**Kick-off: six-axis motion base**

We want our own six-axis Stewart motion platform, to carry our driving and flight trainers and to sell to research groups. The bought-in bases set our price and delivery. Plan on 20 a year.

What it must do:
- Carry 600 kg, trainee included. The load's centre is up to 300 mm above the mounting face for tilts of 15°, and up to 500 mm for 12°.
- From mid-height, one motion at a time: heave ±80 mm, surge and sway ±100 mm, roll, pitch and yaw ±15°.
- Heave at 300 mm/s about mid-height. Accelerate at 0.4 g in heave and 0.25 g sideways.
- Hold the load wherever it is when power fails.
- Run 2,000 hours in motion before an overhaul, in dry rooms.

What it must fit:
- Our cabins stand on a stiff steel frame with M8 bolts in rows of three, 100 mm pitch: six rows 250 mm from the centre, every 60°, and three rows 393 mm out, every 120°. Leave a central opening of at least 400 mm.
- In use it is fixed to concrete with M20 anchors. The mounting face is then at most 550 mm above the floor at its lowest, so that trainees can step in.
- At most 1.4 m wide, for our double doors, and 150 kg. Two people move it empty without lifting gear. Parked, it stands loaded without anchors.
- Supply: 230 V single phase, 4.5 kW. The control cabinet is another project; it stands apart and plugs in.
- The area is fenced in use, but fitters work close by: drive parts are guarded to ISO 13857.

Cost: at most €9,000 in parts and labour, without the cabinet.

We weld, machine, wire and assemble in house. Local firms do sheet metal, castings, forgings, grinding, plating, mouldings, printed parts and circuit boards, and we buy from the usual industrial catalogues.

## Design

**What a leg has to carry**

I start with the leg, because everything else hangs on it. With 600 kg aboard and about 23 kg of moving top, level at mid-height, each leg carries 623 × 9.81 / 6 × 515/413 = 1.27 kN. At the two tilt limits I estimate 2.3 to 2.4 kN standing. Both accelerations at once at 15° ask about 6.2 kN, the drive's own inertia included. If the legs ever end up at the worst set of lengths, one of them takes about 4.6 kN. So I want 2.65 kN rated, 7 kN peak, and a brake above 4.6 kN.

**Getting the travel under a 550 mm step**

The lower joints lie 498 mm from the centre in three close pairs, the upper ones 334 mm. A leg runs from 435 to 595 mm between joint centres, a stroke of 160 mm. From mid-height that gives heave of −105 and +96 mm. The tightest rotation is roll to −15°, which takes two legs to 586 mm.

A motor in line with the screw would be the simplest cylinder. It saves the 39 mm belt housing but adds a 125 mm motor and its 30 mm shaft, so the shortest leg becomes 551 mm. On the same joint circles the face then stands √(551² − 308²) + 153 = 610 mm above the floor, which misses the limit. With the motor folded back beside the barrel it is √(435² − 308²) + 153 = 460 mm. The price is a belt that needs a guard.

**Belt, screw and brake**

I take a rolled 16 × 5 ball screw and a 600 W servo of 60 mm frame with a built-in brake, all catalogue parts, because six of everything decides the €9,000. A 1:1 belt loses: the 2.5 N m brake would hold only 2.5 × 2π / 0.005 = 3.1 kN. With pulleys of 18 and 32 teeth it holds 5.6 kN. At 88% efficiency, 3.6 N m of motor torque gives 7.1 kN, and 2.65 kN takes 1.35 N m of the rated 1.91. A leg speed of 300 mm/s needs 6,400 rpm, under the motor's 7,000, so there is little room for more reduction.

The screw runs in a matched pair of 7201 angular-contact bearings, back to back, which take push and pull. The rod is C45 tube, 25 mm outside and 18 inside. Taken alone over 595 mm it buckles at π² × 210,000 × 14,000 / 595² = 82 kN. Its weakest section, the 22.4 mm thread relief, sees 7,000 / 140 = 50 MPa. The rod has no key; the joints hold the screw's torque, and the controller corrects the small error from twist.

A split magnet on the aluminium piston trips normally closed Hall switches through a stainless barrel, so nothing mechanical enters the bore. Polyurethane buffers start 0.5 mm beyond each end of the stroke.

**Joints that tilt far enough**

The rated motions take about 22° of a joint, and the hard stops 43°. Plain rod ends give about 15°, so they are out. I use bought 20 × 55 crosses with needle cups between milled yokes, free to 45°. At 7 kN a cross arm sees 3,500 × 8.5 / 170 = 175 MPa where it leaves the hub. The seats lean 37°, which is the leg's own lean at mid-height, so each joint works about its middle.

**Frame and top**

Castings would need patterns that 20 machines a year don't pay for. The base is three mitred tubes and laser-cut S235 plate, welded in a jig, tapped afterwards and powder-coated. The top is a 6 mm plate ring with a 455 mm opening and six folded flanges, 35 mm deep. Webs under the ring tie each pair of upper joints to the long flanges.

For moving the empty machine, fixed castors would leave it standing on wheels under load. Instead, three castor brackets hinge on the rails. Run the jack nuts up and the frame sinks onto six rubber feet. For use, feet and castors come off and three jacking screws let the frame down flat, with nine 22 mm holes for the anchors. That is not optional: a braked stop gives about 1 g, and the feet's tipping line is only 374 mm from the centre.

**Closing the belt, leading the cables**

A 1 mm steel strip runs from the housing round the motor's pulley, with two flaps below. Its widest slits are 3.5 mm. For slits up to 4 mm the standard asks 2 mm of distance, which the belt has.

The pulley cap would turn bare under the flaps, so a milled aluminium cover encloses it, held by the guard's two screws. Its slits stay under 4 mm too, at least 2 mm from the cap. The cap is only 10 mm long, just enough to sink its screw. So with the leg 43° off the middle of its joint, toward the worst side, the cover still clears the deck by about 11 mm.

Each leg has three leads, 8, 5 and 4 mm thick. They flex only in one 200 mm loop between a clip on the motor's shelf and one on the deck. In the rated motions the radius stays at 60 mm or more, 7.5 diameters of the thickest. They end in plugs beside the deck for the cabinet's cables.

**Assembly and service**

Joints are pressed together on the bench. Piston, rod and cap go on the screw, the barrel slides over them with its bearings, then come lock nut, drive plate, motor, belt, housing, guard, pulley cap and its cover. The legs are bolted to their pedestals. The top hangs in a hoist, is set on the shortest leg, and the other rods are wound out to it one by one. To inspect a belt, the two guard screws, the cover and the pulley cap come off, and the guard slides out. To change it, the top is propped and the leg leaves its lower yoke.

**Check against the brief**

- Travel: met. Heave −105/+96 mm; surge, the tighter of the two sideways motions, ±120 mm; all rotations reach 15°. Over the last 23 to 25 mm of stroke the drives ramp the speed down, so the extremes are reached slowly.
- Heave speed: met by calculation; 300 mm/s in the leg is 374 mm/s at mid-height.
- Payload and accelerations: to be tested; 6.2 kN estimated against 7.
- Holding without power: with the load 300 mm up, 5.6 kN against 4.6, and against about 5.5 on the hard stops. Missed for now, since that last margin is thin and a load 500 mm up may ask more. Before release the motors need a stronger brake, sized with the usual reserve on the worst leg load at 500 mm, hard stops included, which is still to be worked out; it will make them longer or dearer, and the stops harder. Whether the 60 mm frame has room for it, and whether trainee and anchors bear such a stop, is to be checked.
- 2,000 hours: at a mean 1.5 kN and a load factor of 1.5, the nut gives (13.5 / 2.25)³ × 10⁶ turns, 3,000 hours at a mean 100 mm/s. Screw bearings, belt, rod bush, guide bands, the joints' needle cups and the leads are to be tested.
- Cabin bolts, opening and anchors: met; 10 mm holes on the given rows, 455 mm, M20.
- Step height: met, 460 mm. Width: met, 1,247 mm over the foot shelves.
- Mass: about 125 kg by estimate; to be weighed.
- Moving and parking: about 42 kg on each 120 kg castor, and 1.2 kN on each 3 kN foot. Met on wheels and feet. To refit them after anchoring, two people would have to tip the frame up a side at a time, about 125 × 9.81 / 2 = 610 N, and it could drop on their hands. So three M12 × 100 jacking screws in the decks do this lift, a few turns at a time, with 125 × 9.81 / 3 = 410 N on each. The deck's top lies 38 mm above the frame's underside, so they raise it 100 − 38 = 62 mm, 7 mm more than a foot's height. They carry it while feet and castors are fitted or taken off, let it down for anchoring, and then come out. How steadily it stands on them is to be tested.
- Supply: a steady 300 mm/s takes 623 × 9.81 × 0.3 / 0.88 = 2.1 kW before motor and drive losses; to be tested. With 0.4 g still on at that speed, the load would take 2.9 kW and the drives' own inertia about 2 kW more by estimate, which is too much. So from 200 mm/s up the controller must ease the acceleration, down to 0.2 g at 300 mm/s: 2.1 × 1.2 + 1 = 3.5 kW before those losses. But 0.2 g is less than the 0.4 g asked, so the buyer must still say whether he needs it above 200 mm/s; if he does, the supply has to grow.
- Guarding: met for belt, pulleys and pulley cap, with slits under 4 mm and at least 2 mm of distance behind them.
- Cost: not costed. Before release, parts and labour must be priced against the €9,000, stronger brakes included. The rolled screw, the stock servo and crosses, and laser-cut plate serve it.

The stronger brake is not in the model yet: it still has the motors with the 2.5 N m brake.

Some weak spots stay open. The two yokes of an upper joint pass within about 1 mm at the hard stops. The tolerances of yokes, welds and stops have to be added up, and if they use up that gap, the yokes' edges must be cut back. The rods have wipers but no bellows, so the life test has to show that dust stays out. The cabin frame must be bolted at the outer rows too: on the inner rows alone I estimate stresses near yield in the notches at the top plate's bends. With both rows bolted, stress and fatigue there are still to be calculated; if they are too high, the notches need a larger radius or the ring a thicker plate. And the controller must keep every standing leg load under 2.65 kN, which the cabinet's project has yet to confirm.

design.py (build123d, millimetres) builds the pieces and their assembly, and ends with product, the parts list, where each made piece names the folder of its shop programs. Part 1 of 3:

FILE: design.py
"""Six-axis Stewart motion platform for 600 kg, with six belt-driven ball screw cylinders."""

import math
from collections import defaultdict
from functools import cache

from build123d import *


# Threads and their holes
PITCH = {3: 0.5, 4: 0.7, 5: 0.8, 6: 1, 8: 1.25, 12: 1.75}
CLEAR = {3: 3.4, 4: 4.5, 5: 5.5, 6: 6.6, 8: 9, 12: 13.5}
FINE = 1  # pitch of the threads on barrel, rod and screw
RELIEF_W, RELIEF_DEEP = 2, 0.8  # groove behind a fine thread
LEAD_IN = 0.5  # chamfer on pilots, seats and shaft ends
PILOT_PLAY = 0.05
PLATE, THICK_PLATE, BEND_R = 6, 8, 8
SIDES = (0, 120, 240)

# Base frame: a side lies toward -y, a corner toward +y
APOTHEM = 395  # centre to the outer face of a rail
RAIL_W, RAIL_H, RAIL_WALL, RAIL_R, RAIL_MITRE = 45, 30, 2.5, 3, 30
FRAME_Z = 88  # underside of the frame, on its castors
RAIL_TOP = FRAME_Z + RAIL_H
DECK_TOP = RAIL_TOP + THICK_PLATE
DECK_IN, DECK_OUT = 418, 600
DECK_HOLE, DECK_HOLE_AT = 12, 475  # tapped M12, for a jacking screw
# The jacking screws lift the empty frame off the floor while feet and castors are fitted or taken off, and let it down for anchoring; then they come out
JACKING_L, JACKING_UP = 100, 14  # its head stands so far above the deck, which keeps its tip 7 above the feet's underside
SHELF_W, SHELF_DEPTH, SHELF_R = 220, 68, 28
GUSSET_L, GUSSET_TOE, GUSSET_AT = 30, 4, 106
ANCHOR_DEPTH, ANCHOR_HOLE, ANCHOR_AT, ANCHOR_PITCH = 66, 22, 383, 138
LUG_L, LUG_H, LUG_R = 52, 34, 10
HANDLE_D, HANDLE_WALL, HANDLE_L, HANDLE_AT, HANDLE_OUT = 22, 2, 196, 354, 37
VENT = 3  # in the underside of each handle, for the welding
FOOT_D, FOOT_NECK, FOOT_H, FOOT_LIP, FOOT_TAP = 78, 72, 55, 5, 20
FOOT_SEAM, FOOT_SEAM_AT = 0.8, 10  # the mould's parting line
FOOT_AT, FOOT_APART = 629, 137
FOOT_WASHER_D, FOOT_WASHER_T = 44, 4  # DIN 440 for M12

# The six legs
LOWER_PLANE, UPPER_PLANE = 315, 325  # centre to the upright plane of a side's two lower crosses, and of its two upper ones
LOWER_X, LOWER_Z = 386, 182  # centre of a lower cross
UPPER_X, UPPER_DROP = 78, 59  # centre of an upper cross, from the top face
SEAT_ANGLE = 37
SHORTEST, STROKE = 435, 160  # cross to cross
PAYLOAD = 600  # kg, with its centre up to 300 above the top face for tilts of 15 degrees, and up to 500 for 12 degrees
# It stands on a stiff frame of its own, which is bolted at the outer rows of holes as well.
# With that load 300 up, the worst set of leg lengths takes 4,600 N of a leg, and 5,500 N on the hard stops: the brakes hold it, and the drives lift it out again.
# In use the controller keeps every leg's standing load under its rated thrust, and the load's acceleration to 0.4 g in heave and 0.25 g sideways.
# From 200 mm/s up in heave it eases that, down to 0.2 g at 300 mm/s, to spare the supply.
# Every run with a load is made anchored, because a braked stop gives about 1 g: feet and castors come off, and nine M20 anchors
# through the anchor flanges bolt the frame flat on the floor. On its feet the machine is only parked, loaded at rest, and run empty.
LEGS = ((240, 1), (0, -1), (0, 1), (120, -1), (120, 1), (240, -1))  # side, and which end of it
POSE_AT, POSE_ROLL, POSE_PITCH, POSE_YAW = (-68, 29, 691), 11.8, -3.3, -8.1

# Pedestal: x runs to its back from under the lower cross, z from the deck
SEAT_W = 64
PED_FRONT, PED_BACK, PED_W, PED_R = -45, 95, 80, 10
PED_BOLT_X, PED_BOLT_Y = (-32, 84), 21
PED_TOE, PED_SHELF_Z, PED_SHELF_END = 32, 54, 96
PED_WEB_BACK, PED_WEB_HOLE, PED_WEB_HOLE_AT = 70, 26, (44, 24)
PED_SHELF_BOLT_X, PED_SHELF_BOLT_Y = 80, 21
WELD_STEP = 2  # a web stands back from the seat's face for the corner weld

# Leads: each leg has three made-up leads, clipped to the motor's shelf and to the deck; the cabinet's cables plug into their ends
# The power lead is a screened high-flex servo cable, 4 x 0.75 + 2 x 0.25 mm2, which may flex at a radius of 7.5 diameters.
LEADS = {"Power connector": (8, -2.5, 0), "Encoder connector": (5, 4, 0), "Limit connector": (4, 2, 4)}  # diameter, and place in a clip: outward, aside
CONNECTORS = {"Power connector": (17, 12, 50, -47), "Encoder connector": (10, 8, 35, -73), "Limit connector": (10, 8, 35, -62)}  # diameter, thread, length, inward; IEC 61076-2
CONNECTOR_BOOT = 1.5  # its wall, where the lead enters
CONNECTOR_X, DECK_CLIP_AT = -155, (-111, -65)  # on the rail, and the clip's screw in the deck, from the pedestal
LEAD_BOW = 54  # of the free loop between the two clips, which is 200 long
P_CLIP_BORE, P_CLIP_BAND_W, P_CLIP_BAND_T, P_CLIP_BEND, P_CLIP_HOLE, P_CLIP_SCREW_AT, P_CLIP_END = 13, 12, 0.8, 1.5, 5.3, 15, 21  # P-clip
LINER_T, LINER_W, LINER_LIP, LINER_RUN, LINER_ARC = 1.5, 14.4, 0.8, 6, 290
EARTH_AT, EARTH_WASHER_T = (-60, -15), 1.6  # M6 in the deck, on a spot left bare

# Castor unit: y runs outward from the centre, on the middle of a rail
PAD_L, PAD_IN, PAD_OUT, PAD_R = 136, 326, 418, 10
PAD_BOLT_X, PAD_BOLT_Y = 56, (338, 406)
SADDLE_TOP = RAIL_TOP + THICK_PLATE + PLATE
JACK_AT, JACK_L, JACK_TOP = 432, 135, 246
TONGUE_END, TONGUE_R = 443, 3  # the saddle runs out between the cheeks to carry the jack screw
JACK_SLOT_W, JACK_SLOT_L = 14, 12
HINGE_AT, HINGE_Z, HINGE_R, HINGE_D, HINGE_HOLE = 349, 152, 18, 16, 16.5
HINGE_HEAD_D, HINGE_HEAD_T, HINGE_END, HINGE_END_PLAY = 24, 5, 4, 0.5
CIRCLIP_GROOVE, CIRCLIP_T, CIRCLIP_SLOT, CIRCLIP_D = 15.2, 1, 1.1, 19.6  # DIN 471 16 x 1
SADDLE_LUG_TOE, LUG_PLAY = 6, 1
ARM_W, ARM_T = 70, 4  # between the cheeks, and their plate
ARM_TOP, ARM_TOP_IN, ARM_TOP_OUT = 174, 410, 480
ARM_REST, ARM_FLOOR_IN, ARM_FLOOR_OUT = (398, 422), 449, 528
CHEEK_HOLE, CHEEK_HOLE_AT, BACK_HOLE = 38, (470, 144), 44
ARM_LIFT = 16  # sets the feet down
CASTOR_H, CASTOR_WHEEL, CASTOR_TREAD, CASTOR_TRAIL = 104, 75, 30, 25
CASTOR_PLATE, CASTOR_HOLES, CASTOR_T = (77, 67), (61.5, 51.5), 2.5
CASTOR_RACE, CASTOR_RACE_H, CASTOR_HUB, CASTOR_AXLE, CASTOR_GUARD = 50, 9, 34, 8, 50
CASTOR_AT = (ARM_FLOOR_IN + ARM_FLOOR_OUT) / 2
CASTOR_SWIVEL = (138, 335, 235)

# Top plate: a short side lies toward -y
TOP_LONG, TOP_SHORT = 330, 440  # centre to the outer faces of the flanges
TOP_LONG_FLANGE, TOP_SHORT_FLANGE, TOP_FLANGE_H, TOP_FLANGE_R = 510, 160, 35, 18
TOP_CORNER_R, TOP_OPENING = 55, 455
TOP_RELIEF = 6  # radius of the notch at each end of a bend
TOP_HOLE, TOP_PITCH, TOP_ROWS, TOP_ODD_HOLE = 10, 100, (-393, -250, 250), (166, -258)
TOP_SMALL_HOLE, TOP_SMALL_AT = 7, 274
BRACKET_DROP, BRACKET_TIP, BRACKET_HOLE, BRACKET_HOLE_AT = 58, 34, 24, (21, 33)
WING_DROP, WING_R, WING_NOTCH = 28, 20, 10  # both webs of a bracket run on to the two long flanges and are welded to them, so the ring is stiff all round; only their ends show

# Universal joint: the origin is the middle of the cross
YOKE_SQUARE, YOKE_R, YOKE_BACK, YOKE_T, YOKE_BOLTS = 62, 6, 32, 6, 50
YOKE_PILOT, YOKE_PILOT_H = 19, 2.5
PILOT_CLEAR = YOKE_PILOT_H + LEAD_IN
YOKE_POCKET, YOKE_POCKET_H = 36, 3  # room for the other yoke's ears as it tilts
EAR_W, EAR_IN, EAR_OUT = 26, 19, 27.5
CUP_D, CUP_FROM, CUP_PRESS = 20, 15, 0.02  # cross 20 x 55
TRUNNION_D, TRUNNION_END, TRUNNION_PLAY = 11, 22, 0.04
CROSS_NECK_D, CROSS_NECK, CROSS_HUB_D, CROSS_HUB_H = 12, 11, 16, 13
CLIP_D, CLIP_GROOVE, CLIP_T, CLIP_GAP = 23, 18.4, 1.2, 16.5
JOINT_TILT = 45  # either way from straight; the rated motions take 22, and the legs at their hard stops 43

# Cylinder: z runs up the leg from the lower cross, x toward the motor
BLOCK_L = 70  # housing, drive plate and flange along x
HOUSING_W, HOUSING_FLOOR, HOUSING_H, HOUSING_WALL_END, HOUSING_R = 74, 7, 39, 15, 3
HOUSING_FLOOR_W, HOUSING_TAP = 82, 8
HOUSING_POCKET, HOUSING_MOUTH = 60, 57
HOUSING_BOLT_X, HOUSING_BOLT_Y, HOUSING_CBORE, HOUSING_CBORE_H = (-12, 10.5), 32.5, 9, 6
DRIVE_Z, DRIVE_T, DRIVE_PILOT_H, DRIVE_PILOT_FLAT, DRIVE_HOLE = YOKE_BACK + HOUSING_H, 8, 1.5, 26, 26
SHELF_T, MOTOR_SHELF_FROM, MOTOR_SHELF_END, MOTOR_SHELF_W, MOTOR_SHELF_R, TENSION = 6, 36, 118, 64, 6, 2
SHELF_LIP, SHELF_CLIP_TAP = 11, 5.5  # the shelf ends in a lip, on which the leads are clipped as they come down the motor
MOTOR_NUT, MOTOR_NUT_T = 8, 2.7  # DIN 562 M5
NUT_POCKET, NUT_POCKET_H = (15, 8.2, 1.6), 3  # the motor's nuts slide in these and can't turn, so the belt is tensioned from above
FLANGE_Z, FLANGE_W, FLANGE_T, FLANGE_BOLTS = DRIVE_Z + DRIVE_T, 96, 12, (56, 84)
FLANGE_PILOT, FLANGE_PILOT_H, FLANGE_RECESS = 40, 2.5, 3  # the recess's floor clamps the bearings and clears the pilot
SPIGOT_H, SPIGOT_CUP, FLANGE_LIP = 17, 46, 20  # the spigot centres the barrel, and its rim is the lower hard stop
# The screw's bearings are a matched pair, back to back: the wide faces of their outer rings meet, so they take push and pull.
# The lock nut, at 10 N m, closes the inner rings and so gives the preload that is ground into the pair; the shim only holds the outer rings
BEARING_ID, BEARING_OD, BEARING_W = 12, 32, 10  # angular contact 7201
BEARING_RING, BEARING_BACK, BEARING_FRONT = 18.4, 24.5, 28  # outside of the inner ring; inside of the outer ring's wide and narrow face
BEARING_Z = FLANGE_Z - FLANGE_RECESS
SHIM_BORE, SHIM_T, SHIM_PLAY = 22, 0.5, 0.1  # DIN 988; its thickness is picked so that the outer rings are nipped by 0.03
BARREL_Z, BARREL_D, BARREL_BORE, BARREL_L = FLANGE_Z + FLANGE_T, 55, 50, 254
BARREL_TOP = BARREL_Z + BARREL_L
CAP_D, CAP_H, CAP_SKIRT, CAP_BOSS_D, CAP_BOSS_H = 60, 31, 12, 44, 3
CAP_PILOT, CAP_PILOT_H, BARREL_PILOT_H = 53.5, 3, 4
CAP_PIN, CAP_PINS_APART = 4, 52  # for a face spanner
# A polyurethane buffer at each end begins OVERRUN beyond the stroke, and takes 12 J before metal meets metal; it then fills 80 % of its room
OVERRUN, BUFFER_H, BUFFER_GIVE, BUFFER_SEAT, BUFFER_PRESS = 0.5, 11, 3, 2, 0.3
LOWER_BUFFER, UPPER_BUFFER = (38, 24), (46, 36)  # outside and bore: the lower is pressed on a collar and swells outward, the upper sits in the cap and swells both ways
BUFFER_COLLAR_H = 7  # it keeps the lower buffer off the turning screw
BUSH_D, BUSH_PRESS, BUSH_PROUD = 36, 0.03, 2
BUSH_COLLAR_D, BUSH_COLLAR_T, BUSH_COLLAR_PLAY = 40, 2, 0.3  # it bears on the cap, and is the upper hard stop
BUSH_GROOVE_D, BUSH_GROOVE_W, BUSH_GROOVE_AT = 27, 4, 7  # packed with grease
BUSH_L = CAP_H + CAP_BOSS_H + BUSH_PROUD - CAP_SKIRT - BUFFER_SEAT
WIPER_D, WIPER_H, WIPER_PRESS, WIPER_SQUEEZE = 31, 4, 0.15, 0.3
BREATHER_Z, BREATHER_THREAD_L = 112, 2.7  # it lies below the bands' way
NIPPLE_D, NIPPLE_SHANK, NIPPLE_PRESS = 6, 2, 0.05  # it ends short of the bore

# Ball screw, piston and rod, fully retracted
SCREW_D, SCREW_LEAD, SCREW_L, SCREW_END_D, SCREW_TIP_L = 16, 5, 240, 10, 10
SCREW_Z = BEARING_Z + 2 * BEARING_W
LOCK_NUT_AF, LOCK_NUT_H, END_WASHER_D, END_WASHER_T, END_TAP = 17, 8, 16, 1.2, 11
SPACER = (13, 24, 2.5)  # ISO 7089 M12: the pulley is clamped against it and the lock nut
NUT_Z = BARREL_Z + SPIGOT_H + BUFFER_GIVE + OVERRUN
NUT_D, NUT_L, NUT_FLANGE_D, NUT_FLANGE_T, NUT_FLATS, NUT_PCD = 30, 50, 49, 10, 34, 39  # SFI 1605-4, without its upper wiper
NUT_BOLT_ANGLE, NUT_CBORE, NUT_CBORE_H = 30, 8, 4.5
PISTON_D, PISTON_H, PISTON_NECK_D, PISTON_TAP = 49.4, 54, 31, 12
PISTON_SEAT, PISTON_LAND, PISTON_LAND_BORE = 50, 4, 17.5  # the rod is tightened on this land
PISTON_VENT, PISTON_VENT_AT = 3, 19  # two holes beside the nut's flats pass the air from one side of the piston to the other
BAND_GROOVE, BAND_W, BAND_AT, BAND_PLAY = 46, 6, (1.5, 46.5), 0.1
# With the leg parked at its shortest, the nipple on the barrel's underside meets a groove round the piston.
# From there a cross hole and the room round the nut lead the grease into the nut's open end.
GREASE_AT, GREASE_W, GREASE_HOLE, GREASE_ROOM_D, GREASE_ROOM_FROM = 11.5, 4, 3, 32, 9
NIPPLE_Z = NUT_Z + NUT_FLANGE_T + GREASE_AT
MAGNET_D, MAGNET_GROOVE, MAGNET_W, MAGNET_AT = 48.8, 44, 30, 15  # a switch is open as long as the magnet lies under it
ROD_D, ROD_PLAY, ROD_BORE, ROD_THREAD, ROD_THREAD_L = 25, 0.08, 18, 24, 11
ROD_Z = NUT_Z + NUT_FLANGE_T + PISTON_SEAT
ROD_FLANGE_T, ROD_FLANGE_FLOOR = 12, 3  # the rod is tightened on this floor, which sets the leg's length
ROD_L = SHORTEST - YOKE_BACK - ROD_FLANGE_FLOOR - ROD_Z
TIP_GUIDE_D, TIP_GUIDE_BORE, TIP_GUIDE_L = 17.6, 10.1, 9.7  # the washer bears on the screw's end, not on the guide

# Motor and belt
MOTOR_SQUARE, MOTOR_L, MOTOR_FLANGE_T, MOTOR_SEAMS = 60, 125, 10, (20, 90, 104)
MOTOR_PILOT, MOTOR_PILOT_H, MOTOR_PCD, MOTOR_SHAFT, MOTOR_SHAFT_L = 50, 3, 70, 14, 30  # 60 mm servo frame
MOTOR_BOLTS, MOTOR_SEAM = MOTOR_PCD / math.sqrt(2), (1, 0.8)
MOTOR_COVER_BEVEL, MOTOR_RIB_D, MOTOR_RIB_AT = 3, 6, 19.5  # round the encoder's cover; the case's tie screws run in a rib in each corner
ROTOR_D, ROTOR_L, ROTOR_AT = 32, 58, 14
PLUGS = {"Power plug": (-3, 80, 16, 24, 13), "Encoder plug": (9, 113, 12, 16, 8)}  # y, z, width, length, height on the motor
BELT_PITCH, BELT_TEETH, BELT_W, BELT_Z, BELT_BACK, BELT_LAND = 5, 55, 20, 53, 1.17, 0.57  # HTD 5M
BELT_TOOTH = ((0.58, 1.94), (1.07, 1.6), (1.44, 0.97), (1.8, 0))
MOTOR_TEETH, SCREW_TEETH = 18, 32
MOTOR_X = 74.2  # centre distance of that belt
PULLEY_FACE, PULLEY_FLANGE_D, PULLEY_FLANGE_T = 22, 55, 1.5
PULLEY_SET_SCREW, PULLEY_SET_ANGLE = 4, 100  # in a groove of the motor's pulley
PULLEY_CAP_D, PULLEY_CAP_H, PULLEY_CAP_WEB, PULLEY_CAP_CBORE = 35, 10, 3, 10
PULLEY_Z = BELT_Z - PULLEY_FACE / 2
MOTOR_KEY, SCREW_KEY = (5, 16, 3), (3, 20, 1.8)  # DIN 6885 A: width, length, depth in the shaft
MOTOR_KEY_AT, SCREW_KEY_Z = 20, 54  # below the motor's face; up the leg

# Belt guard: a black band close round the belt, from the housing's mouth to the far side of the motor's pulley; the smooth pulley cap stands out under it, in a cover of its own
GUARD_T, GUARD_BEND_R, GUARD_R = 1, 1, 18.5  # sheet, its fold, and the inside of the nose
GUARD_END, GUARD_PLAY, GUARD_GAP = 12, 0.3, 0.5  # its two ends reach into the housing's mouth; it stands clear of shelf and pulley cap
GUARD_DROP, GUARD_END_R = 3, 2  # its ends stand so much higher, behind the shelf, and it is lowered so far to slide out
GUARD_FLOOR_END, GUARD_CAP_PLAY = 10.5, 1.5  # two flaps close it from below, and end so far before the nose
GUARD_POST_AT, GUARD_POST_L, GUARD_POST_AF, GUARD_POST_STUD, GUARD_POST_TAP = (45, 9), 25, 5.5, 5, 7  # two M3 standoffs inside the belt's loop carry it
PULLEY_COVER_T, PULLEY_COVER_TAB = 1.5, (40, 26)  # its wall; where its tab begins along x, and the tab's width

# Limit sensors
BOX_L, BOX_W, BOX_OUT, BOX_WALL, BOX_R = 40, 19, 56, 2, 2
UPPER_BOX_OUT, UPPER_BOX_NOSE = 50, 8  # the upper box is lower and rounded, and so clears the top plate's flange with the legs on their hard stops
BOX_LOWER_Z, BOX_UPPER_Z = 136, 329  # their outer ends
BOX_TAB_T, BOX_TAB_ANGLE, BOX_SCREW_AT = 3.4, 30, (9, 31)  # the screws end 0.9 short of the bore
BOARD_L, BOARD_W, BOARD_T, BOARD_AT, BOARD_LEDGE = 35.4, 14.4, 1.6, 28, 1
# The switches open 25 mm before the lower end of the stroke and 23 before the upper, and stay open as far as the hard stops. From a switch's edge the drive itself
# ramps the permitted speed down to nought at the stroke's end, whatever the controller asks, and drops the brake on a leg that is faster.
# From full speed at that edge the brake alone, with its 20 ms, stops the level load in 16 mm and the rated thrust in 23.
HALL_AT, LEAD_SOCKET_AT, LINK_SOCKET_AT = -5.5, 6.5, 13.5  # from the middle of the board toward the box's outer end
LINK_AT, LINK_WINDOW, LEAD_AT, LEAD_HOLE = 33, (8, 5), 50, 5
LIMIT_PLUG, LIMIT_PLUG_AT = (10, 9, 22), (52, 53, 42)

LOW = (Align.CENTER, Align.CENTER, Align.MIN)
HIGH = (Align.CENTER, Align.CENTER, Align.MAX)
SIN, COS = math.sin(math.radians(SEAT_ANGLE)), math.cos(math.radians(SEAT_ANGLE))
BEND_TANGENT = (BEND_R + PLATE) * math.tan(math.radians(SEAT_ANGLE / 2))


def half_width(radius, apothem=APOTHEM):
    """Half the width of a corner between two sides, at that distance from the centre."""
    return (2 * apothem - radius) * math.tan(math.radians(30))


def turned(x, y, angle):
    return tuple(Vector(x, y).rotate(Axis.Z, angle))[:2]


def grid(x, y):
    return [(i * x / 2, j * y / 2) for i in (-1, 1) for j in (-1, 1)]


def revolved(*outline):
    """A turned body about z from (diameter, z) corners."""
    with BuildPart() as body:
        with BuildSketch(Plane.XZ):
            Polygon(*[(d / 2, z) for d, z in outline], align=None)
        revolve(axis=Axis.Z)
    return body.part


@cache
def blind_thread(d, depth):
    """The room of a tapped hole that runs down from z = 0, with the drill's run-on and point."""
    core, drilled = d - PITCH[d], depth + 3 * PITCH[d]
    return revolved((0, 0), (d, 0), (d, -depth), (core, -depth), (core, -drilled), (0, -drilled - 0.3 * core))


@cache
def countersink(d):
    """The room of a lead-in on a bore that runs down from z = 0."""
    return revolved((0, 0), (d + 2 * LEAD_IN, 0), (d, -LEAD_IN), (0, -LEAD_IN))


# ---------------------------------------------------------------- base frame


def deck_places(points):
    """Points under both pedestals of a corner, from (x, inward) on a pedestal."""
    right = [turned(LOWER_X + x, y - LOWER_PLANE, 120) for x, y in points]
    return right + [(-x, y) for x, y in right]


PED_BOLTS = [(x, j * PED_BOLT_Y) for x in PED_BOLT_X for j in (-1, 1)]
RAIL_MID = APOTHEM - RAIL_W / 2
RAIL_HALF = (DECK_OUT - PLATE - RAIL_MID / 2) / math.cos(math.radians(30))


def make_rail():
    with BuildPart() as rail:
        with BuildSketch(Plane.YZ):
            RectangleRounded(RAIL_W, RAIL_H, RAIL_R)
            RectangleRounded(RAIL_W - 2 * RAIL_WALL, RAIL_H - 2 * RAIL_WALL, RAIL_R - RAIL_WALL, mode=Mode.SUBTRACT)
        extrude(amount=RAIL_HALF + RAIL_W, both=True)
        for end in (-1, 1):  # mitres against the end ribs
            split(bisect_by=Plane((end * RAIL_HALF, 0, 0), z_dir=(*turned(end, 0, -RAIL_MITRE * end), 0)), keep=Keep.BOTTOM)
    return rail.part


def make_deck():
    with BuildPart() as deck:
        with BuildSketch():
            Polygon((-half_width(DECK_IN), DECK_IN), (half_width(DECK_IN), DECK_IN), (half_width(DECK_OUT), DECK_OUT), (-half_width(DECK_OUT), DECK_OUT), align=None)
        extrude(amount=THICK_PLATE)
        with Locations((0, DECK_HOLE_AT)):
            Hole(DECK_HOLE / 2)
        with Locations(*deck_places(PED_BOLTS)):
            Hole(8 / 2)
        with Locations(*deck_places([DECK_CLIP_AT])):
            Hole(5 / 2)
        with Locations(*deck_places([EARTH_AT])):
            Hole(6 / 2)
    return deck.part


def make_end_rib():
    with BuildPart() as rib:
        Box(SHELF_W, RAIL_H, PLATE, align=LOW)
    return rib.part


def make_inner_rib():
    with BuildPart() as rib:
        Box(2 * math.floor(half_width(DECK_IN + PLATE, APOTHEM - RAIL_W)), RAIL_H, PLATE, align=LOW)
    return rib.part


def make_foot_shelf():
    with BuildPart() as shelf:
        with BuildSketch() as flat:
            Rectangle(SHELF_W, SHELF_DEPTH, align=(Align.CENTER, Align.MIN))
            fillet(flat.vertices().group_by(Axis.Y)[-1], SHELF_R)
        extrude(amount=PLATE)
        with Locations(*[(i * FOOT_APART / 2, FOOT_AT - DECK_OUT) for i in (-1, 1)]):
            Hole(CLEAR[12] / 2)
    return shelf.part


def make_gusset():
    with BuildPart() as gusset:
        with BuildSketch():
            Polygon((0, 0), (GUSSET_L, 0), (GUSSET_L, GUSSET_TOE), (GUSSET_TOE, DECK_TOP - FRAME_Z - PLATE - WELD_STEP), (0, DECK_TOP - FRAME_Z - PLATE - WELD_STEP), align=None)
        extrude(amount=PLATE)
    return gusset.part


def make_anchor_flange():
    near, far = (half_width(r, APOTHEM - RAIL_W) for r in (DECK_IN - ANCHOR_DEPTH, DECK_IN))
    with BuildPart() as flange:
        with BuildSketch():
            Polygon((-near, -ANCHOR_DEPTH), (near, -ANCHOR_DEPTH), (far, 0), (-far, 0), align=None)
        extrude(amount=PLATE)
        with Locations((0, ANCHOR_AT - DECK_IN)), GridLocations(ANCHOR_PITCH, 0, 3, 1):
            Hole(ANCHOR_HOLE / 2)
    return flange.part


def make_handle_lug():
    with BuildPart() as lug:
        with BuildSketch() as flat:
            Rectangle(LUG_L, LUG_H, align=(Align.MIN, Align.CENTER))
            fillet(flat.vertices().group_by(Axis.X)[-1], LUG_R)
        extrude(amount=PLATE)
    return lug.part


def make_handle():
    with BuildPart() as handle:
        with BuildSketch(Plane.YZ):
            Circle(HANDLE_D / 2)
            Circle(HANDLE_D / 2 - HANDLE_WALL, mode=Mode.SUBTRACT)
        extrude(amount=HANDLE_L / 2, both=True)
        Cylinder(VENT / 2, HANDLE_D, align=HIGH, mode=Mode.SUBTRACT)
    return handle.part


def make_rubber_foot():
    seam = [(FOOT_NECK, FOOT_SEAM - FOOT_SEAM_AT), (FOOT_NECK + 2 * FOOT_SEAM, -FOOT_SEAM_AT), (FOOT_NECK, -FOOT_SEAM - FOOT_SEAM_AT)]
    return revolved((0, -FOOT_TAP), (12, -FOOT_TAP), (12, 0), (FOOT_NECK, 0), *seam, (FOOT_NECK, -FOOT_H / 3), (FOOT_D - 1, FOOT_LIP - FOOT_H), (FOOT_D, FOOT_LIP - FOOT_H), (FOOT_D, -FOOT_H), (0, -FOOT_H))


# ---------------------------------------------------------------- pedestal and upper bracket

PED_SEAT = (YOKE_BACK * SIN, LOWER_Z - DECK_TOP - YOKE_BACK * COS)  # middle of the seat's face
PED_RIDGE = (PED_SHELF_Z - PED_SEAT[1]) / SIN  # from there up the slope to the level of the shelf
BRACKET_SEAT = (UPPER_X - YOKE_BACK * SIN, YOKE_BACK * COS - UPPER_DROP)
BRACKET_KNEE = (BRACKET_DROP + BRACKET_SEAT[1]) / SIN  # from there down the slope to the flat bottom


def up_slope(middle, along, sunk=0):
    return middle[0] + along * COS + sunk * SIN, middle[1] + along * SIN - sunk * COS


def pedestal_face():
    return Plane((PED_SEAT[0], 0, PED_SEAT[1]), (COS, 0, SIN), (-SIN, 0, COS))


def bracket_face(end):
    return Plane((end * BRACKET_SEAT[0], 0, BRACKET_SEAT[1]), (end * COS, 0, SIN), (end * SIN, 0, -COS))


@cache
def yoke_seat_holes():
    with BuildPart() as holes:
        Cylinder(YOKE_PILOT / 2, PLATE, align=HIGH)
        add(countersink(YOKE_PILOT))
        with Locations(*grid(YOKE_BOLTS, YOKE_BOLTS)):
            Cylinder(6 / 2, PLATE, align=HIGH)
    return holes.part


def make_pedestal_base():
    with BuildPart() as base:
        with BuildSketch():
            with Locations(((PED_FRONT + PED_BACK) / 2, 0)):
                RectangleRounded(PED_BACK - PED_FRONT, PED_W, PED_R)
        extrude(amount=PLATE)
        with Locations(*PED_BOLTS):
            Hole(CLEAR[8] / 2)
    return base.part


def make_pedestal_seat():
    ridge, holes = up_slope(PED_SEAT, PED_RIDGE), yoke_seat_holes()
    under = (ridge[0] + PLATE * math.tan(math.radians(SEAT_ANGLE / 2)), PED_SHELF_Z - PLATE)
    with BuildPart() as seat:
        with BuildSketch(Plane.XZ) as section:
            Polygon(up_slope(PED_SEAT, -PED_TOE, PLATE), under, (PED_SHELF_END, under[1]), (PED_SHELF_END, PED_SHELF_Z), ridge, up_slope(PED_SEAT, -PED_TOE), align=None)
            fillet(section.vertices().sort_by_distance(ridge)[0], BEND_R + PLATE)
            fillet(section.vertices().sort_by_distance(under)[0], BEND_R)
        extrude(amount=SEAT_W / 2, both=True)
        with Locations(pedestal_face()):
            add(holes, mode=Mode.SUBTRACT)
        with Locations(*[(PED_SHELF_BOLT_X, j * PED_SHELF_BOLT_Y, PED_SHELF_Z) for j in (-1, 1)]):
            Hole(8 / 2)
    return seat.part


def make_pedestal_web():
    top = PED_SHELF_Z - WELD_STEP
    toe, ridge = up_slope(PED_SEAT, -PED_TOE, WELD_STEP), up_slope(PED_SEAT, PED_RIDGE + (COS - 1) * WELD_STEP / SIN, WELD_STEP)
    with BuildPart() as web:
        with BuildSketch():
            Polygon((toe[0], PLATE), (PED_WEB_BACK, PLATE), (PED_WEB_BACK, top), ridge, toe, align=None)
        extrude(amount=PLATE)
        with Locations(PED_WEB_HOLE_AT):
            Hole(PED_WEB_HOLE / 2)
    return web.part


def make_pedestal_back():
    with BuildPart() as back:
        Box(SEAT_W, PED_SHELF_Z - 2 * PLATE, PLATE, align=LOW)
    return back.part


def make_bracket_seat():
    knee, holes = up_slope(BRACKET_SEAT, -BRACKET_KNEE), yoke_seat_holes()
    inner = (knee[0] - PLATE * math.tan(math.radians(SEAT_ANGLE / 2)), PLATE - BRACKET_DROP)
    half = [knee, up_slope(BRACKET_SEAT, BRACKET_TIP), up_slope(BRACKET_SEAT, BRACKET_TIP, -PLATE), inner]
    with BuildPart() as seat:
        with BuildSketch(Plane.XZ) as section:
            Polygon(*half, *[(-x, z) for x, z in half[::-1]], align=None)
            for (x, z), radius in ((knee, BEND_R + PLATE), (inner, BEND_R)):
                fillet([section.vertices().sort_by_distance((end * x, z))[0] for end in (-1, 1)], radius)
        extrude(amount=SEAT_W / 2, both=True)
        with Locations(bracket_face(-1), bracket_face(1)):
            add(holes, mode=Mode.SUBTRACT)
    return seat.part


def bracket_web(out):
    """out: from the top plate's centre to the web's outer face."""
    knee = up_slope(BRACKET_SEAT, (COS - 1) * -WELD_STEP / SIN - BRACKET_KNEE, -WELD_STEP)
    armpit, end = up_slope(knee, (-WING_DROP - knee[1]) / SIN), half_width(out, TOP_LONG - PLATE)
    half = [knee, armpit, (end, -WING_DROP), (end, -PLATE - WING_NOTCH), (end - WING_NOTCH, -PLATE)]
    with BuildPart() as web:
        with BuildSketch() as flat:
            Polygon(*half, *[(-x, y) for x, y in half[::-1]], align=None)
            for (x, y), radius in ((knee, BEND_R + PLATE - WELD_STEP), (armpit, WING_R)):
                fillet([flat.vertices().sort_by_distance((i * x, y))[0] for i in (-1, 1)], radius)
        extrude(amount=PLATE)
        with Locations(*[(i * BRACKET_HOLE_AT[0], -BRACKET_HOLE_AT[1]) for i in (-1, 1)]):
            Hole(BRACKET_HOLE / 2)
    return web.part


def make_bracket_web():
    return bracket_web(UPPER_PLANE + SEAT_W / 2 + PLATE)


def make_inner_bracket_web():
    return bracket_web(UPPER_PLANE - SEAT_W / 2)


# ---------------------------------------------------------------- top plate

TOP_FLANGES = [(side, TOP_SHORT, TOP_SHORT_FLANGE) for side in SIDES] + [(side + 180, TOP_LONG, TOP_LONG_FLANGE) for side in SIDES]


def top_web():
    """The flat middle of the top plate, inside the six bends."""
    short, long = TOP_SHORT - BEND_R - PLATE, TOP_LONG - BEND_R - PLATE
    holes = [(i * TOP_PITCH, row) for row in TOP_ROWS for i in (-1, 0, 1)] + [(i * TOP_ODD_HOLE[0], TOP_ODD_HOLE[1]) for i in (-1, 1)]
    with BuildSketch() as web:
        Polygon(*[turned(i * half_width(short, long), -short, side) for side in SIDES for i in (-1, 1)], align=None)
        fillet(web.vertices(), TOP_CORNER_R)
        with Locations(*[turned(i * (length / 2 + TOP_RELIEF), BEND_R + PLATE - out, side) for side, out, length in TOP_FLANGES for i in (-1, 1)]):
            Circle(TOP_RELIEF, mode=Mode.SUBTRACT)
        Circle(TOP_OPENING / 2, mode=Mode.SUBTRACT)
        with Locations(*[turned(x, y, side) for side in SIDES for x, y in holes]):
            Circle(TOP_HOLE / 2, mode=Mode.SUBTRACT)
        with Locations(*[turned(0, TOP_SMALL_AT, side) for side in SIDES]):
            Circle(TOP_SMALL_HOLE / 2, mode=Mode.SUBTRACT)
    return web.sketch


def top_flange(out, length):
    bend = BEND_R + PLATE
    with BuildPart() as flange:
        with BuildSketch(Plane.YZ):
            with Locations((bend - out, -bend)):
                Circle(bend)
                Circle(BEND_R, mode=Mode.SUBTRACT)
                Rectangle(bend, bend, align=(Align.MAX, Align.MIN), mode=Mode.INTERSECT)
            with Locations((-out, -bend)):
                Rectangle(PLATE, TOP_FLANGE_H - bend, align=(Align.MIN, Align.MAX))
        extrude(amount=length / 2, both=True)
        fillet(flange.edges().filter_by(Axis.Y).group_by(Axis.Z)[0], TOP_FLANGE_R)
    return flange.part


def make_top_plate():
    web, flanges = top_web(), [top_flange(out, length).rotate(Axis.Z, side) for side, out, length in TOP_FLANGES]
    with BuildPart() as plate:
        extrude(web, amount=PLATE, dir=(0, 0, -1))
        add(flanges)
    return plate.part


# ---------------------------------------------------------------- castor unit

PAD_BOLTS = [(i * PAD_BOLT_X, y) for y in PAD_BOLT_Y for i in (-1, 1)]
LUG_X = ARM_W / 2 - LUG_PLAY - PLATE  # inner face of a saddle lug
HINGE_GRIP = ARM_W + 2 * ARM_T + HINGE_END_PLAY


def make_castor_pad():
    with BuildPart() as pad:
        with BuildSketch():
            with Locations((0, (PAD_IN + PAD_OUT) / 2)):
                RectangleRounded(PAD_L, PAD_OUT - PAD_IN, PAD_R)
        extrude(amount=THICK_PLATE)
        with Locations(*PAD_BOLTS):
            Hole(8 / 2)
    return pad.part


def make_saddle():
    with BuildPart() as saddle:
        with BuildSketch():
            with Locations((0, (PAD_IN + PAD_OUT) / 2)):
                RectangleRounded(PAD_L, PAD_OUT - PAD_IN, PAD_R)
            with Locations((0, (HINGE_AT + TONGUE_END) / 2)):
                RectangleRounded(2 * (LUG_X + PLATE), TONGUE_END - HINGE_AT, TONGUE_R)
        extrude(amount=PLATE)
        with Locations(*PAD_BOLTS):
            Hole(CLEAR[8] / 2)
        with Locations((0, JACK_AT)):
            Hole(CLEAR[12] / 2)
    return saddle.part


def make_saddle_lug():
    """It runs on along the tongue as a rib."""
    toe = TONGUE_END - TONGUE_R
    with BuildPart() as lug:
        with BuildSketch():
            with BuildLine():
                Polyline((HINGE_AT - HINGE_R, HINGE_Z), (HINGE_AT - HINGE_R, SADDLE_TOP), (toe, SADDLE_TOP), (toe, SADDLE_TOP + SADDLE_LUG_TOE), crown := Vector(HINGE_AT, HINGE_Z) + Vector(turned(HINGE_R, 0, 70)))
                ThreePointArc(crown, (HINGE_AT, HINGE_Z + HINGE_R), (HINGE_AT - HINGE_R, HINGE_Z))
            make_face()
        extrude(amount=PLATE, dir=(0, 0, 1))
        with Locations((HINGE_AT, HINGE_Z)):
            Hole(HINGE_HOLE / 2)
    return lug.part


def make_castor_cheek():
    heel, crown = (HINGE_AT, HINGE_Z - HINGE_R), (HINGE_AT, HINGE_Z + HINGE_R)
    with BuildPart() as cheek:
        with BuildSketch():
            with BuildLine():
                Polyline(heel, (ARM_REST[0], SADDLE_TOP), (ARM_REST[1], SADDLE_TOP), (ARM_FLOOR_IN - ARM_T, CASTOR_H), (ARM_FLOOR_OUT, CASTOR_H), (ARM_FLOOR_OUT, CASTOR_H + PLATE), (ARM_TOP_OUT, ARM_TOP), (ARM_TOP_IN, ARM_TOP), crown)
                ThreePointArc(crown, (HINGE_AT - HINGE_R, HINGE_Z), heel)
            make_face()
        extrude(amount=ARM_T, dir=(0, 0, 1))
        with Locations((HINGE_AT, HINGE_Z)):
            Hole(HINGE_HOLE / 2)
        with Locations(CHEEK_HOLE_AT):
            Hole(CHEEK_HOLE / 2)
    return cheek.part


def make_castor_floor():
    with BuildPart() as floor:
        Box(ARM_FLOOR_OUT - ARM_FLOOR_IN, ARM_W, PLATE, align=LOW)
        with Locations(*grid(*CASTOR_HOLES)):
            Hole(6 / 2)
    return floor.part


def make_castor_back():
    with BuildPart() as back:
        Box(ARM_W, ARM_TOP - CASTOR_H, ARM_T, align=LOW)
        Hole(BACK_HOLE / 2)
        with BuildSketch():  # the jack screw passes here as the bracket rises
            Rectangle(JACK_SLOT_W + 2, ARM_TOP, align=(Align.CENTER, Align.MIN))
        extrude(amount=ARM_T, mode=Mode.SUBTRACT)
    return back.part


def make_castor_top():
    with BuildPart() as top:
        with BuildSketch():
            with Locations((0, (ARM_TOP_IN + ARM_TOP_OUT) / 2)):
                Rectangle(ARM_W + ARM_T, ARM_TOP_OUT - ARM_TOP_IN)
            with Locations((0, JACK_AT + JACK_SLOT_L / 2)):
                SlotCenterToCenter(JACK_SLOT_L, JACK_SLOT_W, rotation=90, mode=Mode.SUBTRACT)
        extrude(amount=ARM_T)
    return top.part


HINGE_PIN = [
    (HINGE_D - 2, HINGE_GRIP + HINGE_END), (HINGE_D, HINGE_GRIP + HINGE_END - 1),
    (HINGE_D, 0), (HINGE_HEAD_D, 0), (HINGE_HEAD_D, 1 - HINGE_HEAD_T), (HINGE_HEAD_D - 2, -HINGE_HEAD_T),
]  # fmt: skip


def make_hinge_pin():
    blank = revolved((0, HINGE_GRIP + HINGE_END), *HINGE_PIN, (0, -HINGE_HEAD_T))
    with BuildPart() as pin:
        add(blank)
        with BuildSketch(Plane.XY.offset(HINGE_GRIP)):
            Circle(HINGE_D)
            Circle(CIRCLIP_GROOVE / 2, mode=Mode.SUBTRACT)
        extrude(amount=CIRCLIP_SLOT, mode=Mode.SUBTRACT)
    return pin.part


def make_circlip():
    with BuildPart() as ring:
        with BuildSketch():
            Circle(CIRCLIP_D / 2)
            Circle(CIRCLIP_GROOVE / 2, mode=Mode.SUBTRACT)
            Rectangle(3.3, CIRCLIP_D, align=(Align.CENTER, Align.MAX), mode=Mode.SUBTRACT)
        extrude(amount=CIRCLIP_T)
    return ring.part


CASTOR_CROWN, CASTOR_AXLE_AT = -CASTOR_T - CASTOR_RACE_H, (-CASTOR_TRAIL, 0, CASTOR_WHEEL / 2 - CASTOR_H)


def make_castor_plate():
    under = CASTOR_CROWN - CASTOR_T - 0.2
    race = revolved((0, 0), (36, 0), (36, -CASTOR_T), (46, -CASTOR_T - 4), (10, -CASTOR_T - 4), (10, under), (15, under), (10, under - 2.4), (0, under - 2.4))
    with BuildPart() as plate:
        with BuildSketch():
            RectangleRounded(*CASTOR_PLATE, 6)
            with Locations(*grid(*CASTOR_HOLES)):
                Circle(CLEAR[6] / 2, mode=Mode.SUBTRACT)
        extrude(amount=-CASTOR_T)
        add(race)  # upper ball race and king pin
    return plate.part


def make_castor_fork():
    outside = CASTOR_HUB + 2 * CASTOR_T
    with BuildPart() as fork:
        with BuildSketch(Plane.YZ):  # a crown and two legs
            with Locations((0, CASTOR_CROWN - CASTOR_H)):
                RectangleRounded(outside, 2 * CASTOR_H, 2.5 * CASTOR_T)
                RectangleRounded(CASTOR_HUB, 2 * CASTOR_H - 2 * CASTOR_T, 1.5 * CASTOR_T, mode=Mode.SUBTRACT)
        extrude(amount=CASTOR_WHEEL, both=True)
        with BuildSketch(Plane.XZ):
            with Locations(CASTOR_AXLE_AT[::2]):
                Circle(1.5 * CASTOR_AXLE)
            with Locations((0, CASTOR_CROWN - CASTOR_RACE_H / 2)):
                Rectangle(CASTOR_RACE, CASTOR_RACE_H)
            make_hull()
        extrude(amount=CASTOR_WHEEL, both=True, mode=Mode.INTERSECT)
        with Locations((0, 0, CASTOR_CROWN)):  # lower ball race
            Cone(CASTOR_RACE / 2, 0.46 * CASTOR_RACE, CASTOR_RACE_H - 4.1, align=LOW)
            Cylinder(5.1, 2 * CASTOR_RACE_H, mode=Mode.SUBTRACT)
        for side in (-1, 1):  # thread guards, and the axle's head and nut
            with Locations(Plane(CASTOR_AXLE_AT, (1, 0, 0), (0, side, 0))):
                Cylinder(CASTOR_AXLE / 2, outside / 2, align=LOW)
                with Locations((0, 0, CASTOR_HUB / 2 - 1)):
                    Cone(CASTOR_GUARD / 2, CASTOR_GUARD / 2 - 4, 2, align=LOW)
            with BuildSketch(Plane(CASTOR_AXLE_AT, (1, 0, 0), (0, side, 0)).offset(outside / 2)):
                RegularPolygon(6.5, 6, major_radius=False)
            extrude(amount=5)
    return fork.part


def make_castor_wheel():
    with BuildPart() as wheel:
        Cylinder(CASTOR_WHEEL / 2, CASTOR_TREAD)
        fillet(wheel.edges().filter_by(GeomType.CIRCLE), 5)
        with Locations((0, 0, -CASTOR_TREAD / 2), (0, 0, CASTOR_TREAD / 2)):
            Cylinder(CASTOR_GUARD / 2 + 4, 6, mode=Mode.SUBTRACT)
        Cylinder(9, CASTOR_HUB - 2.4)
        Hole(CASTOR_AXLE / 2 + 0.05)
    return wheel.part


# ---------------------------------------------------------------- universal joint


def yoke_with(hole):
    """hole: clearance for M6, or the thread in the yoke on the rod."""
    mouth = countersink(CUP_D)
    with BuildPart() as yoke:
        with BuildSketch(Plane.XY.offset(-YOKE_BACK)):
            RectangleRounded(YOKE_SQUARE, YOKE_SQUARE, YOKE_R)
            with Locations(*grid(YOKE_BOLTS, YOKE_BOLTS)):
                Circle(hole / 2, mode=Mode.SUBTRACT)
        extrude(amount=YOKE_T)
        with Locations((0, 0, YOKE_T - YOKE_BACK)):
            Cylinder(YOKE_POCKET / 2, YOKE_POCKET_H, align=HIGH, mode=Mode.SUBTRACT)
        with BuildSketch(Plane.YZ.offset(EAR_IN), Plane.YZ.offset(-EAR_OUT)):
            Circle(EAR_W / 2)
            Rectangle(EAR_W, YOKE_BACK - YOKE_T, align=(Align.CENTER, Align.MAX))
            Circle(CUP_D / 2, mode=Mode.SUBTRACT)
        extrude(amount=EAR_OUT - EAR_IN)
        with Locations(Plane.YZ.offset(EAR_OUT), Plane((-EAR_OUT, 0, 0), z_dir=(-1, 0, 0))):
            add(mouth, mode=Mode.SUBTRACT)
        with Locations((0, 0, -YOKE_BACK)):
            Cylinder((YOKE_PILOT - PILOT_PLAY) / 2, YOKE_PILOT_H, align=HIGH)
        chamfer(yoke.faces().sort_by(Axis.Z)[0].edges(), LEAD_IN)
    return yoke.part


def make_yoke():
    return yoke_with(CLEAR[6])


def make_rod_yoke():
    return yoke_with(6)


def make_cross():
    arm = revolved((0, 0), (CROSS_NECK_D, 0), (CROSS_NECK_D, CROSS_NECK), (TRUNNION_D, CROSS_NECK), (TRUNNION_D, TRUNNION_END - LEAD_IN), (TRUNNION_D - 2 * LEAD_IN, TRUNNION_END), (0, TRUNNION_END))
    with BuildPart() as cross:
        Cylinder(CROSS_HUB_D / 2, CROSS_HUB_H)
        with PolarLocations(0, 4), Locations(Rot(0, 90, 0)):
            add(arm)
    return cross.part

def make_needle_cup():
    """The cup with its needles and its lip seal, along z from the middle of the cross; the end holds a grease plug."""
    d, bore, floor = CUP_D + CUP_PRESS, TRUNNION_D + TRUNNION_PLAY, TRUNNION_END + TRUNNION_PLAY
    return revolved(
        (0, floor), (bore, floor), (bore, CROSS_NECK + 0.2), (CROSS_NECK_D + 3, CROSS_NECK + 0.2), (CROSS_NECK_D + 4, CUP_FROM), (d - 1, CUP_FROM), (d, CUP_FROM + LEAD_IN),
        (d, EAR_IN - CLIP_T - 0.05), (CLIP_GROOVE, EAR_IN - CLIP_T - 0.05), (CLIP_GROOVE, EAR_IN), (d, EAR_IN), (d, EAR_OUT - LEAD_IN), (d - 1, EAR_OUT),
        (10, EAR_OUT), (9, EAR_OUT - 2), (5, EAR_OUT - 2), (4, EAR_OUT), (0, EAR_OUT),
    )  # fmt: skip


def make_cup_clip():
    with BuildPart() as clip:
        with BuildSketch():
            Circle(CLIP_D / 2)
            Circle(CLIP_GROOVE / 2, mode=Mode.SUBTRACT)
            Rectangle(CLIP_GAP, CLIP_D, align=(Align.CENTER, Align.MAX), mode=Mode.SUBTRACT)
        extrude(amount=CLIP_T)
    return clip.part


# ---------------------------------------------------------------- cylinder

HOUSING_BOLTS = [(x, j * HOUSING_BOLT_Y) for x in HOUSING_BOLT_X for j in (-1, 1)]
YOKE_TAPS = grid(YOKE_BOLTS, YOKE_BOLTS)


def make_belt_housing():
    tapped, mouth = blind_thread(6, HOUSING_TAP), countersink(YOKE_PILOT)
    with BuildPart() as housing:
        with BuildSketch():
            RectangleRounded(BLOCK_L, HOUSING_FLOOR_W, HOUSING_R)
        extrude(amount=HOUSING_FLOOR)
        with BuildSketch():
            RectangleRounded(BLOCK_L, HOUSING_W, HOUSING_R)
        extrude(amount=HOUSING_H)
        with BuildSketch(Plane.XY.offset(HOUSING_FLOOR)):  # room for the pulley, open toward the motor
            Circle(HOUSING_POCKET / 2)
            Rectangle(BLOCK_L, HOUSING_MOUTH, align=(Align.MIN, Align.CENTER))
            with Locations((HOUSING_WALL_END, 0)):
                Rectangle(BLOCK_L, 2 * HOUSING_W, align=(Align.MIN, Align.CENTER))
        extrude(amount=HOUSING_H, mode=Mode.SUBTRACT)
        Hole(YOKE_PILOT / 2)
        with Locations(Plane.YX):
            add(mouth, mode=Mode.SUBTRACT)
        with Locations(*[Location((x, y, 0), (180, 0, 0)) for x, y in YOKE_TAPS]):
            add(tapped, mode=Mode.SUBTRACT)
        with Locations(*[Location((x, y, 0), (180, 0, 0)) for x, y in HOUSING_BOLTS]):
            CounterBoreHole(CLEAR[5] / 2, HOUSING_CBORE / 2, HOUSING_CBORE_H)
    return housing.part


GUARD_POSTS = [(GUARD_POST_AT[0], j * GUARD_POST_AT[1]) for j in (-1, 1)]
MOTOR_SEAT_L = MOTOR_SHELF_END - SHELF_LIP - MOTOR_SHELF_FROM - SHELF_T
SHELF_CLIP_AT = Location(Plane((MOTOR_SHELF_END, 0, (DRIVE_T - SHELF_T) / 2), (0, 1, 0), (1, 0, 0)))


def drive_plate_outline():
    with BuildSketch() as outline:
        RectangleRounded(BLOCK_L, FLANGE_W, HOUSING_R)
        Rectangle(MOTOR_SHELF_END, MOTOR_SHELF_W, align=(Align.MIN, Align.CENTER))
        fillet(outline.vertices().filter_by(lambda v: abs(abs(v.Y) - MOTOR_SHELF_W / 2) < 0.01), MOTOR_SHELF_R)
    return outline.sketch


def make_drive_plate():
    """z = 0 is the underside, on which the housing bears, and the level of the motor's seat."""
    outline, mouth, tapped = drive_plate_outline(), countersink(FLANGE_PILOT), blind_thread(5, SHELF_CLIP_TAP)
    with BuildPart() as plate:
        extrude(outline, amount=DRIVE_T)
        extrude(outline, amount=-SHELF_T)
        with Locations((MOTOR_SHELF_FROM + SHELF_T, 0, 0)):  # the motor sits a step lower
            Box(MOTOR_SEAT_L, FLANGE_W, DRIVE_T, align=(Align.MIN, Align.CENTER, Align.MIN), mode=Mode.SUBTRACT)
        with Locations((MOTOR_SHELF_FROM, 0, 0)):
            Box(MOTOR_SHELF_END, FLANGE_W, SHELF_T, align=(Align.MAX, Align.CENTER, Align.MAX), mode=Mode.SUBTRACT)
        with BuildSketch():  # slots, for the belt's tension
            with Locations((MOTOR_X, 0)):
                SlotCenterToCenter(2 * TENSION, MOTOR_PILOT + 2 * PILOT_PLAY)
                with Locations(*grid(MOTOR_BOLTS, MOTOR_BOLTS)):
                    SlotCenterToCenter(2 * TENSION, CLEAR[5])
        extrude(amount=-SHELF_T, mode=Mode.SUBTRACT)
        with BuildSketch(Plane.XY.offset(-SHELF_T)):
            with Locations((MOTOR_X, 0)), Locations(*grid(MOTOR_BOLTS, MOTOR_BOLTS)):
                RectangleRounded(*NUT_POCKET)
        extrude(amount=NUT_POCKET_H, mode=Mode.SUBTRACT)
        with Locations(SHELF_CLIP_AT):
            add(tapped, mode=Mode.SUBTRACT)
        with BuildSketch():  # the housing's pilot; its flat leaves the cutter room
            Circle(HOUSING_POCKET / 2 - PILOT_PLAY)
            with Locations((DRIVE_PILOT_FLAT, 0)):
                Rectangle(HOUSING_POCKET, HOUSING_POCKET, align=(Align.MIN, Align.CENTER), mode=Mode.SUBTRACT)
        extrude(amount=-DRIVE_PILOT_H)
        Hole(DRIVE_HOLE / 2)
        with Locations((0, 0, DRIVE_T)):
            Cylinder(FLANGE_PILOT / 2, FLANGE_RECESS, align=HIGH, mode=Mode.SUBTRACT)
            add(mouth, mode=Mode.SUBTRACT)
        with Locations(*grid(*FLANGE_BOLTS)):
            Hole(CLEAR[5] / 2)
        with Locations(*HOUSING_BOLTS):
            Hole(5 / 2)
        with Locations(*GUARD_POSTS):
            Hole(3 / 2)
    return plate.part


SPIGOT_D, SPIGOT_TOP = BARREL_BORE - PILOT_PLAY, FLANGE_T + SPIGOT_H
LOWER_BUFFER_AT = SPIGOT_TOP + BUFFER_GIVE - BUFFER_H
BEARING_TOP = 2 * BEARING_W + SHIM_T - FLANGE_RECESS


def make_barrel_flange():
    """Its seat, its pilot and the bearings' bore are finished after the barrel is welded on, true to the barrel's bore."""
    pilot, collar, collar_top = FLANGE_PILOT - PILOT_PLAY, LOWER_BUFFER[1], LOWER_BUFFER_AT + BUFFER_COLLAR_H
    hub = revolved(
        (0, -FLANGE_PILOT_H), (pilot - 2 * LEAD_IN, -FLANGE_PILOT_H), (pilot, LEAD_IN - FLANGE_PILOT_H), (pilot, FLANGE_T),
        (SPIGOT_D, FLANGE_T), (SPIGOT_D, SPIGOT_TOP - LEAD_IN), (SPIGOT_D - 2 * LEAD_IN, SPIGOT_TOP), (0, SPIGOT_TOP),
    )  # fmt: skip
    bore = revolved(
        (0, -FLANGE_PILOT_H), (BEARING_OD + 2 * LEAD_IN, -FLANGE_PILOT_H), (BEARING_OD, LEAD_IN - FLANGE_PILOT_H), (BEARING_OD, BEARING_TOP), (FLANGE_LIP, BEARING_TOP),
        (FLANGE_LIP, collar_top), (collar - 2 * LEAD_IN, collar_top), (collar, collar_top - LEAD_IN), (collar, LOWER_BUFFER_AT), (SPIGOT_CUP, LOWER_BUFFER_AT), (SPIGOT_CUP, SPIGOT_TOP), (0, SPIGOT_TOP),
    )  # fmt: skip
    with BuildPart() as flange:
        with BuildSketch():
            RectangleRounded(BLOCK_L, FLANGE_W, HOUSING_R)
            with Locations(*grid(*FLANGE_BOLTS)):
                Circle(5 / 2, mode=Mode.SUBTRACT)
        extrude(amount=FLANGE_T)
        add(hub)
        add(bore, mode=Mode.SUBTRACT)
    return flange.part


def radial(angle, z, radius):
    """A place on a round face, z outward; the angle counts from +y."""
    out = Vector(*turned(0, 1, angle))
    return Location(Plane(out * radius + Vector(0, 0, z), (0, 0, 1), out))


BOX_SCREWS = [(i * BOX_TAB_ANGLE, z) for i in (-1, 1) for z in BOX_SCREW_AT]
BARREL_TAPS = [(3, angle, end + way * z - BARREL_Z) for end, way in ((BOX_LOWER_Z, 1), (BOX_UPPER_Z, -1)) for angle, z in BOX_SCREWS] + [(6, 0, BREATHER_Z - BARREL_Z)]
NIPPLE_AT = radial(180, NIPPLE_Z - BARREL_Z, BARREL_D / 2)
BARREL_PILOT = CAP_PILOT - PILOT_PLAY
BARREL_END = [(BARREL_PILOT - LEAD_IN, 0), (BARREL_PILOT, -LEAD_IN / 2), (BARREL_PILOT, -BARREL_PILOT_H), (BARREL_D, -BARREL_PILOT_H - RELIEF_DEEP)]


def make_barrel():
    """The bore is honed after the side holes are tapped, so no burr stands in the bands' way."""
    mouth = BARREL_BORE + 2 * LEAD_IN
    tube = revolved((BARREL_D, 0), (mouth, 0), (BARREL_BORE, LEAD_IN), (BARREL_BORE, BARREL_L - LEAD_IN), (mouth, BARREL_L), *[(d, BARREL_L + z) for d, z in BARREL_END])
    with BuildPart() as barrel:
        add(tube)
        for d, angle, z in BARREL_TAPS:
            with Locations(radial(angle, z, BARREL_D / 2)):
                Cylinder(d / 2, 8, mode=Mode.SUBTRACT)
        with Locations(NIPPLE_AT):
            Cylinder(NIPPLE_D / 2, 8, mode=Mode.SUBTRACT)
    return barrel.part


CAP_TOP, CAP_THREAD_L = CAP_H + CAP_BOSS_H, CAP_SKIRT - CAP_PILOT_H
CAP_PINS = [(0, j * CAP_PINS_APART / 2) for j in (-1, 1)]


def make_front_cap():
    floor = CAP_SKIRT + BUFFER_SEAT
    seat = floor + BUSH_COLLAR_T
    blank = revolved(
        (BARREL_D, 0), (CAP_D - 1, 0), (CAP_D, LEAD_IN), (CAP_D, CAP_H - 1), (CAP_D - 2, CAP_H), (CAP_BOSS_D, CAP_H), (CAP_BOSS_D, CAP_TOP - LEAD_IN), (CAP_BOSS_D - 1, CAP_TOP),
        (BUSH_D, CAP_TOP), (BUSH_D, seat + LEAD_IN), (BUSH_D + 2 * LEAD_IN, seat), (BUSH_COLLAR_D, seat), (BUSH_COLLAR_D, floor), (UPPER_BUFFER[0], floor),
        (UPPER_BUFFER[0], CAP_SKIRT), (CAP_PILOT, CAP_SKIRT), (CAP_PILOT, CAP_THREAD_L), (BARREL_D, CAP_THREAD_L),
    )  # fmt: skip
    drilled = revolved((0, 0), (CAP_PIN, 0), (CAP_PIN, -CAP_PIN), (0, -1.3 * CAP_PIN))
    with BuildPart() as cap:
        add(blank)
        with Locations(*[(x, y, CAP_H) for x, y in CAP_PINS]):
            add(drilled, mode=Mode.SUBTRACT)
    return cap.part


def make_rod_bush():
    d, collar, groove_top = BUSH_D + BUSH_PRESS, BUSH_COLLAR_D - BUSH_COLLAR_PLAY, BUSH_GROOVE_AT + BUSH_GROOVE_W
    return revolved(
        (ROD_D + 2 * LEAD_IN, 0), (collar, 0), (collar, BUSH_COLLAR_T), (d, BUSH_COLLAR_T), (d, BUSH_L - LEAD_IN), (d - 2 * LEAD_IN, BUSH_L), (WIPER_D + 2 * LEAD_IN, BUSH_L),
        (WIPER_D, BUSH_L - LEAD_IN), (WIPER_D, BUSH_L - WIPER_H), (ROD_D, BUSH_L - WIPER_H),
        (ROD_D, groove_top), (BUSH_GROOVE_D, groove_top), (BUSH_GROOVE_D, BUSH_GROOVE_AT), (ROD_D, BUSH_GROOVE_AT), (ROD_D, LEAD_IN),
    )  # fmt: skip


def make_wiper():
    d, lip = WIPER_D + WIPER_PRESS, ROD_D - ROD_PLAY - WIPER_SQUEEZE
    return revolved((ROD_D + 1, 0), (d, 0), (d, WIPER_H - 1), (ROD_D + 3.5, WIPER_H - 1), (ROD_D + 2, WIPER_H + 1), (lip, WIPER_H + 1), (ROD_D + 1, WIPER_H - 2))


LOWER_BUFFER_RING, UPPER_BUFFER_RING = (LOWER_BUFFER[0], LOWER_BUFFER[1] - BUFFER_PRESS), (UPPER_BUFFER[0] + BUFFER_PRESS, UPPER_BUFFER[1])


def buffer(d, bore):
    """z = 0 stands in its seat."""
    return revolved((bore, LEAD_IN), (bore + 2 * LEAD_IN, 0), (d - 2 * LEAD_IN, 0), (d, LEAD_IN), (d, BUFFER_H), (bore, BUFFER_H))


def make_lower_buffer():
    return buffer(*LOWER_BUFFER_RING)


def make_upper_buffer():
    return buffer(*UPPER_BUFFER_RING)


def make_grease_nipple():
    d = NIPPLE_D + NIPPLE_PRESS
    return revolved((0, -NIPPLE_SHANK), (d - 0.4, -NIPPLE_SHANK), (d, 0.2 - NIPPLE_SHANK), (d, 0), (8, 0), (8, 1.5), (6, 1.5), (2, 0), (0, 0))
